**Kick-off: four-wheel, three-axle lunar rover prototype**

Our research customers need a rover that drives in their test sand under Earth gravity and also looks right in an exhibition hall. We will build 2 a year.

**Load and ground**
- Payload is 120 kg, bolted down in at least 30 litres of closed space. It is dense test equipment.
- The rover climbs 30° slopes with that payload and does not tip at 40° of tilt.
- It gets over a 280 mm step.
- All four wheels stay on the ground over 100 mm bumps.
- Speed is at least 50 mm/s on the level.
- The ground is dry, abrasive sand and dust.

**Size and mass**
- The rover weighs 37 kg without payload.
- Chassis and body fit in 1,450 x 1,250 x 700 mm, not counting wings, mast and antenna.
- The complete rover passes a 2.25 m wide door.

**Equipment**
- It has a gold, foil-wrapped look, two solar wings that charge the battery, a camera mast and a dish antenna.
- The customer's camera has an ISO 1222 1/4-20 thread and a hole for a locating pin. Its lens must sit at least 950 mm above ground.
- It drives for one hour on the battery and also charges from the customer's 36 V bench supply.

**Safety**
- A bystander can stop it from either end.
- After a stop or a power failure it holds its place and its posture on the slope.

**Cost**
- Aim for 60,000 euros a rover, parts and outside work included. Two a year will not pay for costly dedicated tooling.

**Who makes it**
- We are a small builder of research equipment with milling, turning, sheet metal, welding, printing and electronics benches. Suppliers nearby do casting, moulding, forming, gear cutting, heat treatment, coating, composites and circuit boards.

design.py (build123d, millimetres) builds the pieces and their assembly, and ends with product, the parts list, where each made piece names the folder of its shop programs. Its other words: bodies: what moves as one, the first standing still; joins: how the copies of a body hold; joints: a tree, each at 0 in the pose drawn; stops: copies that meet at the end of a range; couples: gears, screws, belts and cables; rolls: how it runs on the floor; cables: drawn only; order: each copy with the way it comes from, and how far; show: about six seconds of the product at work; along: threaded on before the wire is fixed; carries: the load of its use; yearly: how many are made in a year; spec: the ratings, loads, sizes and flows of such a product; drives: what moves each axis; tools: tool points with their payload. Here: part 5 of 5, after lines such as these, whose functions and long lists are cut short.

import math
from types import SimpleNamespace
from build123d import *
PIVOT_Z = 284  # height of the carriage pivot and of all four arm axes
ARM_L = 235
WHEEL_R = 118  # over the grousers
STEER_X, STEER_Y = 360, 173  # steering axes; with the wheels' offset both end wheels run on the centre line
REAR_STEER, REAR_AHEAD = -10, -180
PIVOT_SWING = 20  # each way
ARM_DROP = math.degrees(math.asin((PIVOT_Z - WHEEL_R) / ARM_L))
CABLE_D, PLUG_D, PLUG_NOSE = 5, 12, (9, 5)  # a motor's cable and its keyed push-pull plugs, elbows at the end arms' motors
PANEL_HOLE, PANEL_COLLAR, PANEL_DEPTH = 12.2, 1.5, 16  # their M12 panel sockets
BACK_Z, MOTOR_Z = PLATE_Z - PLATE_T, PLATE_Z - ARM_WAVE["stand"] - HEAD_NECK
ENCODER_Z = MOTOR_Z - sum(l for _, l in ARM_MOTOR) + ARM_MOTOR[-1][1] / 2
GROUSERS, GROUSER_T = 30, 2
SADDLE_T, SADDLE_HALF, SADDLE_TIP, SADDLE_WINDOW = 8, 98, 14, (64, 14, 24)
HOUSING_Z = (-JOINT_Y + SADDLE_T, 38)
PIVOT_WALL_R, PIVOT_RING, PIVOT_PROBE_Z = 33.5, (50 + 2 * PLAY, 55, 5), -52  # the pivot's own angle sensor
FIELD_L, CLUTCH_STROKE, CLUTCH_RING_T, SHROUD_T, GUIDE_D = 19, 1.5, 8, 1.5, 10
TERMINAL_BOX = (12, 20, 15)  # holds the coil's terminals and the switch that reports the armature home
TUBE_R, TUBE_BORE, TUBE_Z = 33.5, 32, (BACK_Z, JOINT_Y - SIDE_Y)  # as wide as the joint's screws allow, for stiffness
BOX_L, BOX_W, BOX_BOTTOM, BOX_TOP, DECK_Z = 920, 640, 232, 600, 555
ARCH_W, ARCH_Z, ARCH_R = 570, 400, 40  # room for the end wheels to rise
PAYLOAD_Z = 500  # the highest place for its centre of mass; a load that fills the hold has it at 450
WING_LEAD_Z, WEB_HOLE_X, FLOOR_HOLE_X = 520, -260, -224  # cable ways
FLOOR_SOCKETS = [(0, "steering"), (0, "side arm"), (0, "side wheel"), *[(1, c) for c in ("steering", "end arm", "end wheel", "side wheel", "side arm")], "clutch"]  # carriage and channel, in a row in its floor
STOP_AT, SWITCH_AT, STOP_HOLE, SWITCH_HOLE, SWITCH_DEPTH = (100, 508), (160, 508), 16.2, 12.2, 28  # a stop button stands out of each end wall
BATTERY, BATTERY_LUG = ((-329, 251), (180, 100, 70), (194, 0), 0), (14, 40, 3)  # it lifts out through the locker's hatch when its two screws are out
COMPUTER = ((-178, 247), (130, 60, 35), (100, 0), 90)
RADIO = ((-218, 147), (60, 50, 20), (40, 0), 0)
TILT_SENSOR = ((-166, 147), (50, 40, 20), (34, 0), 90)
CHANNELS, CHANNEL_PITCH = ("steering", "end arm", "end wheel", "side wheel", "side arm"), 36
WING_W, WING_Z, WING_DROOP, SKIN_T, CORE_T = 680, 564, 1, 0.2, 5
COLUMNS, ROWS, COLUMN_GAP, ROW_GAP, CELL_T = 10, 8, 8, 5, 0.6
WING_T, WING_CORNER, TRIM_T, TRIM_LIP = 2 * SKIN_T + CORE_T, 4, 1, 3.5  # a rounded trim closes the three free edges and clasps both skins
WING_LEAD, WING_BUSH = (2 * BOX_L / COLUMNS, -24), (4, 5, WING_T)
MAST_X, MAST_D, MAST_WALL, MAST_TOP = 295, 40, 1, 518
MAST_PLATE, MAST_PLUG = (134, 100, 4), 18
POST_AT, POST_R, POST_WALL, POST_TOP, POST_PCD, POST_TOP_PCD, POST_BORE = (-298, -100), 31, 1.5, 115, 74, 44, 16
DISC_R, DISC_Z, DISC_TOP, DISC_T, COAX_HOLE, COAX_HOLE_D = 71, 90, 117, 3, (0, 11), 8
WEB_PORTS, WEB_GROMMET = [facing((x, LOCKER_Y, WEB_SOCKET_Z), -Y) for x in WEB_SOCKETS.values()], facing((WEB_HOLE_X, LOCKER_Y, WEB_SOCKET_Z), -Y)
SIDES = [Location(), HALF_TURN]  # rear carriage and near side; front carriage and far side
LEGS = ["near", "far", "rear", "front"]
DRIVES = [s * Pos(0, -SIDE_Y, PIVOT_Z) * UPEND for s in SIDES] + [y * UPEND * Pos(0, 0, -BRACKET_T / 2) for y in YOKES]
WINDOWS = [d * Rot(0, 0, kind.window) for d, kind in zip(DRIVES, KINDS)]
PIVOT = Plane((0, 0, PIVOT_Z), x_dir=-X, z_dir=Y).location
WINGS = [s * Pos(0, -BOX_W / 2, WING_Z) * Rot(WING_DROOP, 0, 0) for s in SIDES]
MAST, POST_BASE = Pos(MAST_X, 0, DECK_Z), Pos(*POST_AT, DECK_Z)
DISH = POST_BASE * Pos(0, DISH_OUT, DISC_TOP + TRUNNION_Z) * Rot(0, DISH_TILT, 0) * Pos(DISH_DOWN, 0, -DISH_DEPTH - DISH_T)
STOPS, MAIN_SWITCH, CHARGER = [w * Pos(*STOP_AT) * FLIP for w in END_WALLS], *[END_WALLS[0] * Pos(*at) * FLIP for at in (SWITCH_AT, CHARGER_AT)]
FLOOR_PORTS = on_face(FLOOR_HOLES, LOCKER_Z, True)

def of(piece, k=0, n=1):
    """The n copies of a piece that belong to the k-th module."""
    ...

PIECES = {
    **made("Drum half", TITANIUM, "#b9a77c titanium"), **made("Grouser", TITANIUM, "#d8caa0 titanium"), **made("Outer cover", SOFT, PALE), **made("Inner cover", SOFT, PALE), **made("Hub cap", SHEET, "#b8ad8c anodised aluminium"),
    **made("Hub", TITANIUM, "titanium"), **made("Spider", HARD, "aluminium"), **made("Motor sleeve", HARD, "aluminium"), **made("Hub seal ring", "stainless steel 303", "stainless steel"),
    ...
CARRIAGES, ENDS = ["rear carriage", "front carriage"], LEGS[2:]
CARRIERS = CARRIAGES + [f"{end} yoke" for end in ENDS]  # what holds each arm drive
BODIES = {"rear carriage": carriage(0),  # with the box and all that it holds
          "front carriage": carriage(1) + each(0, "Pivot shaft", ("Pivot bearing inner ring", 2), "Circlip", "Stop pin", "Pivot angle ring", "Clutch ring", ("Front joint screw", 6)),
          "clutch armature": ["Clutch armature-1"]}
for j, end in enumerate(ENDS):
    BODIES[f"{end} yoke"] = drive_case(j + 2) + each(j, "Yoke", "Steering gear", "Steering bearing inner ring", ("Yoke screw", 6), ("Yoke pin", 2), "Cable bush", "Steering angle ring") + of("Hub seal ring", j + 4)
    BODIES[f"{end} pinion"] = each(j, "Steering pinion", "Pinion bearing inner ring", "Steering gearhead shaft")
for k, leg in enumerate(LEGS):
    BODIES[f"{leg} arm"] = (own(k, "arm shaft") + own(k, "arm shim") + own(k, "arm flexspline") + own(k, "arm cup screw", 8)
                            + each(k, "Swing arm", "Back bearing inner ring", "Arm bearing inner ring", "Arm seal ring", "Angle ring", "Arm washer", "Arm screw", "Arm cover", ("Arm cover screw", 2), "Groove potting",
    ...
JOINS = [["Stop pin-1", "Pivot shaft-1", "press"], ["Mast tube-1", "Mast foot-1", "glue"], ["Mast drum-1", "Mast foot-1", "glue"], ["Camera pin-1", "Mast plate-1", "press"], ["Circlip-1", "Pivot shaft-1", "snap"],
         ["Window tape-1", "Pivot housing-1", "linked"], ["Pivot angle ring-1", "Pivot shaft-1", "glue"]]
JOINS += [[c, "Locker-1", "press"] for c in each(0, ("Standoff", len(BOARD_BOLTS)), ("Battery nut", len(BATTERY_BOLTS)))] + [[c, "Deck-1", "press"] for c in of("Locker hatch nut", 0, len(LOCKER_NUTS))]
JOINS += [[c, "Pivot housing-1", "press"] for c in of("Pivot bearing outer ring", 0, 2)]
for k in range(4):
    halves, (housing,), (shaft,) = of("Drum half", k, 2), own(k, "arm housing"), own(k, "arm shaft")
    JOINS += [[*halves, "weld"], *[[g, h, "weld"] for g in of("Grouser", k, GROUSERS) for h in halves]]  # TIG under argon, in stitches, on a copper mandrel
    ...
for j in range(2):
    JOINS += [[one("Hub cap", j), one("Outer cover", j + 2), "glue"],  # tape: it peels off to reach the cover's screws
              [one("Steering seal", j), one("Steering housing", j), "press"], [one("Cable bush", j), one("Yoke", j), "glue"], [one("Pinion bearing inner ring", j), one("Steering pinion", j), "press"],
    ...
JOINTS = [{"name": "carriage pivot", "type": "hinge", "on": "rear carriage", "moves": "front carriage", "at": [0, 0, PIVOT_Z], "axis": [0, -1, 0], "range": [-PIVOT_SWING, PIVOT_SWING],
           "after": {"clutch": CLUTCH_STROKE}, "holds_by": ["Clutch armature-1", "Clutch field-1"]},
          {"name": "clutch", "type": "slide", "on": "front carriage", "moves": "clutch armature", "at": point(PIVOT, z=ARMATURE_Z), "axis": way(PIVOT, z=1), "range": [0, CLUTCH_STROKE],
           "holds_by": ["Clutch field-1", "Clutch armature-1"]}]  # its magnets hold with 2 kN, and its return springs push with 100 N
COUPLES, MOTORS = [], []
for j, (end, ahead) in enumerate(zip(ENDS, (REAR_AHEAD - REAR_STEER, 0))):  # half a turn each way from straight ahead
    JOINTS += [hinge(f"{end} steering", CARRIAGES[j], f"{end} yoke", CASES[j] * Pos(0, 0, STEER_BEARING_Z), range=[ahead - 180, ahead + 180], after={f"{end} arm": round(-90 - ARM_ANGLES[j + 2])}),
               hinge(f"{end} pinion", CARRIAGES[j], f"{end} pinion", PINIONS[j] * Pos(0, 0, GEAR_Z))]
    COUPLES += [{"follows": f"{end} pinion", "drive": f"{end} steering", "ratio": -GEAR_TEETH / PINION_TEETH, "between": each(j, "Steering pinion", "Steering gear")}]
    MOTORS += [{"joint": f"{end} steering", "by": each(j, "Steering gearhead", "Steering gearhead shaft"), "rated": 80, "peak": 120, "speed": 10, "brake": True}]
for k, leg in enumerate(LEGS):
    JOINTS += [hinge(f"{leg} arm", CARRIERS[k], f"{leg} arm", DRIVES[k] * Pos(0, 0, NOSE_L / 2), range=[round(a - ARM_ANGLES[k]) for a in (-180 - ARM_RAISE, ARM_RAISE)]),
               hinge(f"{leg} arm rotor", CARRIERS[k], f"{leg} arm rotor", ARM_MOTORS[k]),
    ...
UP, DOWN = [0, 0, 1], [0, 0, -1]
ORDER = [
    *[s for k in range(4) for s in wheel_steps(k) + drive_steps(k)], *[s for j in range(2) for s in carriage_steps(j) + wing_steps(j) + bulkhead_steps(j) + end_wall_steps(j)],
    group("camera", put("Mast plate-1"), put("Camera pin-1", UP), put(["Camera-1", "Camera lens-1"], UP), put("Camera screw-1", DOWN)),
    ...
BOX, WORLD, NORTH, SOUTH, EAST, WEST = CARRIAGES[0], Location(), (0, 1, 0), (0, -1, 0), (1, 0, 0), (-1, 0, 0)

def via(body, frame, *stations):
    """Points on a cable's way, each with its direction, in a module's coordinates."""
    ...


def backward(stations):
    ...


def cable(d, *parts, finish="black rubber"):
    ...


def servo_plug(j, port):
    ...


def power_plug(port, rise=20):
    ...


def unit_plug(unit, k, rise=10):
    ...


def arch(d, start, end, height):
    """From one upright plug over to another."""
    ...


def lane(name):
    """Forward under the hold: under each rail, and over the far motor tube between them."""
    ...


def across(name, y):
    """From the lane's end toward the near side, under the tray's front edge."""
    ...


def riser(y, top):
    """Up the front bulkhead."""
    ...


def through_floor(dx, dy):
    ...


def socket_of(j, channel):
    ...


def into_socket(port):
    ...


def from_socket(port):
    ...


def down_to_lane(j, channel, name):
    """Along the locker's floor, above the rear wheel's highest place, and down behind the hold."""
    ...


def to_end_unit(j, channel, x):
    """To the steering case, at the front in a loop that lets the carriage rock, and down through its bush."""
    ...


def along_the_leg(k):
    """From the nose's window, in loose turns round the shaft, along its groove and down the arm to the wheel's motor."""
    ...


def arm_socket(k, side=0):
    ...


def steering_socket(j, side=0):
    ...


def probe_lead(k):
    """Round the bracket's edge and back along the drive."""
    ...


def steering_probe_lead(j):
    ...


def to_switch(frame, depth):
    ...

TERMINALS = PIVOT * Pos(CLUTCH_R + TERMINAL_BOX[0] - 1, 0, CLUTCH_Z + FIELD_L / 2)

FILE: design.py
CABLES = [arch(6, power_plug("battery"), unit_plug(BATTERY, 1, 8), 540), arch(4, power_plug("charge", 35), unit_plug(BATTERY, 0, 12), 546),
          arch(5, power_plug("computer"), unit_plug(COMPUTER, 3), 535), arch(4, unit_plug(TILT_SENSOR, 0, 25), unit_plug(COMPUTER, 0), 502), arch(4, unit_plug(RADIO, 1, 25), unit_plug(COMPUTER, 1), 512),
          arch(6, power_plug("rear servos"), servo_plug(0, "power"), 505), arch(6, power_plug("front servos"), servo_plug(1, "power"), 515),
          arch(3, power_plug("rear brakes"), servo_plug(0, "brakes"), 525), arch(3, power_plug("front brakes"), servo_plug(1, "brakes"), 505),
          arch(4, unit_plug(COMPUTER, 5), servo_plug(0, "bus"), 525), arch(4, unit_plug(COMPUTER, 4), servo_plug(1, "bus"), 528),
          *[cable(d, power_plug(port), via(BOX, WORLD, ((-290, frame.position.Y, 520), WEST)), to_switch(frame, depth))
            for d, port, frame, depth in ((4, "rear stop", STOPS[0], SWITCH_DEPTH), (6, "main switch", MAIN_SWITCH, SWITCH_DEPTH), (3, "charger", CHARGER, PANEL_DEPTH))],
          cable(4, power_plug("front stop"), through_floor(3.5, -2), lane("front stop"), across("front stop", -70), riser(-100, 480), to_switch(STOPS[1], SWITCH_DEPTH)),
          arch(3, power_plug("clutch"), backward(into_socket(FLOOR_PORTS[-1])), 500), arch(3, unit_plug(COMPUTER, 6), backward(into_socket(FLOOR_PORTS[-1])), 520),
          cable(4, from_socket(FLOOR_PORTS[-1]), via(BOX, TERMINALS, ((45, 0, 0), WEST), ((0, 0, 0), WEST))),
          cable(2, via(BOX, PIVOT, ((PIVOT_RING[1] / 2 + 17.5, 0, PIVOT_PROBE_Z), EAST), ((SADDLE_WINDOW[0], SADDLE_WINDOW[1], PIVOT_PROBE_Z + 25), UP), ((SADDLE_WINDOW[0], SADDLE_WINDOW[1] + 3, HOUSING_Z[1]), UP)),
                via(BOX, TERMINALS, ((-4, TERMINAL_BOX[1] / 2 + 7, -7), UP), ((-4, TERMINAL_BOX[1] / 2, 0), SOUTH))),
          cable(4, unit_plug(COMPUTER, 2), through_floor(-1, 3.5), lane("camera"), across("camera", 10), riser(-20, 505), via(BOX, MAST, ((-90, -15, -22), EAST), ((-14, 0, -22), EAST), ((0, 0, -6), UP), ((0, 0, MAST_TOP + MAST_PLATE[2] + 5), UP))),
          cable(3, unit_plug(RADIO, 0, 20), via(BOX, WEB_GROMMET, ((0, 0, -30), UP), ((0, 0, 12), UP)),
                via(BOX, POST_BASE, ((18, 18, -52), (-1, -1, 0.6)), ((0, 0, -10), UP), ((*COAX_HOLE, POST_TOP - 10), UP), ((*COAX_HOLE, DISC_TOP + 2), UP), ((0, 60, DISC_TOP + 22), NORTH)),
                via(BOX, DISH, ((0, 0, -30), UP), ((0, 0, -8), UP)))]
for j, wing in enumerate(("near wing", "far wing")):
    top, (x, y), step = WING_T + CELL_T, WING_LEAD, BOX_L / COLUMNS
    for k in range(1, COLUMNS):  # ribbons put the strings in series
        CABLES += [cable(0.4, via(BOX, WINGS[j], *[((k * step - BOX_L / 2 + s * COLUMN_GAP, 8 - WING_W if k % 2 else -8, top + 0.2), EAST) for s in (-1, 1)]), finish="tin")]
    for s in (-1, 1):
        inboard = backward(through_floor(-3.5, s - 2.5) + lane(wing) + across(wing, -230) + riser(s - 265, 480)) if j == 0 else via(BOX, WORLD, ((-165 + s, 180, 540), SOUTH))
        CABLES += [cable(1.6, via(BOX, WINGS[j], ((s * (BOX_L - step) / 2, -8, top + 0.8), (-s, 0.3, 0)), ((s * (BOX_L / 2 - step), -2.5, top + 0.4), (-s, 0, 0)), ((x + s * 12, -2.5, top + 0.4), (-s, 0, 0)),
                                  ((x + s, y + 6, top + 3), SOUTH), ((x + s, y, top - 3), DOWN), ((x + s, y, -20), DOWN)),
                         via(BOX, SIDES[j], ((x + s, -BOX_W / 2 - 5, WING_LEAD_Z), NORTH), ((x + s, -BOX_W / 2 + 8, WING_LEAD_Z), NORTH)), inboard, backward(power_plug(wing, 30)), finish="blue plastic")]
    for k, channel in enumerate(CHANNELS):
        port = socket_of(j, channel)
        CABLES += [arch(CABLE_D, servo_plug(j, channel), backward(into_socket(port)), 494 + 6 * k) if (j, channel) in FLOOR_SOCKETS else cable(CABLE_D, servo_plug(j, channel), into_socket(port)[1:])]
    to_side_drive = lambda part, y: from_socket(socket_of(j, f"side {part}")) if j else down_to_lane(j, f"side {part}", f"near {part}") + across(f"near {part}", y)
    CABLES += [cable(CABLE_D, to_side_drive("wheel", -240), via(CARRIAGES[j], WINDOWS[j], ((80, 8, 14.5), WEST), ((36, 5, 14), (-1, -0.2, 0.15))), along_the_leg(j)),
               cable(CABLE_D, to_side_drive("arm", -110), via(CARRIAGES[j], DRIVES[j], ((70, 0, ENCODER_Z), WEST)), arm_socket(j)),
               cable(CABLE_D, down_to_lane(j, "steering", "front steering") + via(CARRIAGES[j], WORLD, ((175, 60, 370), (0.3, -0.8, 0.6)), ((200, -10, 405), (1, -0.3, 0.2))) if j
                     else from_socket(socket_of(j, "steering")) + via(BOX, WORLD, ((-330, 100, ARCH_Z + 18), (1, -0.7, 0))), steering_socket(j)),
               cable(CABLE_D, to_end_unit(j, "end wheel", 3), via(CARRIERS[j + 2], DRIVES[j + 2], ((-2, 36, 12), (0, -0.9, 0.4))), along_the_leg(j + 2)),
               cable(CABLE_D, to_end_unit(j, "end arm", -3),
                     via(CARRIERS[j + 2], DRIVES[j + 2], ((12, 40, 17), (0.8, -0.3, 0.3)), ((44, 38, 17), (1, 0, -0.4)), ((55, 38, -10), DOWN), ((50, 42, MOTOR_Z - 5), (-0.2, 0, -1)), ((0, TUBE_R + 18, ENCODER_Z + 15), DOWN)), arm_socket(j + 2)),
               steering_probe_lead(j)]
CABLES += [probe_lead(k) for k in range(4)]


def rocked(angle):
    """The clutch is open, and the front carriage rocks on its two arms with all four wheels on the ground."""
    drop = math.degrees(math.asin((PIVOT_Z - WHEEL_R + STEER_X * math.sin(math.radians(angle))) / ARM_L))
    return {"move": {"carriage pivot": angle, "far arm": angle, "front arm": round(ARM_DROP - drop - angle, 1)}, "seconds": 0.12, "steady": True}


def lift(arm, angle):
    return [{"move": {arm: a}, "seconds": 0.4} for a in (angle, 0)]


# The lifts show the arms' travel alone; on the ground the controller first turns the end wheel or swings the side arms
SHOW = [{"move": {"rear steering": -REAR_STEER}, "seconds": 0.2}, {"move": {"roll": 400}, "seconds": 1},
        {"move": {"clutch": CLUTCH_STROKE}, "seconds": 0.1}, *map(rocked, (2, 4, 6, 8, 6, 4, 2, 0)), {"move": {"clutch": 0}, "seconds": 0.1},
        *lift("near arm", 65), {"move": {"front steering": -60}, "seconds": 0.4}, *lift("front arm", 40),
        {"move": {"front steering": 45, "rear steering": REAR_AHEAD - REAR_STEER}, "seconds": 0.9}, *lift("far arm", 65), *lift("rear arm", -15)]

product = {
    "name": "Four-wheel, three-axle lunar rover prototype",
    "yearly": 2,
    "pieces": PIECES,
    "bodies": BODIES,
    "joins": JOINS,
    "joints": JOINTS,
    "stops": [*[{"joint": "carriage pivot", "at": a, "between": ["Stop pin-1", "Pivot housing-1"]} for a in (-PIVOT_SWING, PIVOT_SWING)],
              {"joint": "clutch", "at": 0, "between": ["Clutch armature-1", "Clutch field-1"]}, {"joint": "clutch", "at": CLUTCH_STROKE, "between": ["Clutch armature-1", "Clutch ring-1"]}],
    "couples": COUPLES,
    "drives": MOTORS,
    "rolls": {"along": [1, 0, 0], "wheels": [[f"{leg} wheel", *of("Grouser", k, GROUSERS)] for k, leg in enumerate(LEGS)]},
    "tools": [{"on": "Tray-1", "at": [0, 0, PAYLOAD_Z], "payload_kg": 120}],
    "carries": [{"on": of("Payload rail", 0, 2), "newtons": 1180}],
    "cables": CABLES,
    "order": ORDER,  # screws of the drives go in with thread locker, and the cables are plugged in before the hatches are shut
    "show": SHOW,
    "spec": {"grams": 37000, "volts": 24},
}
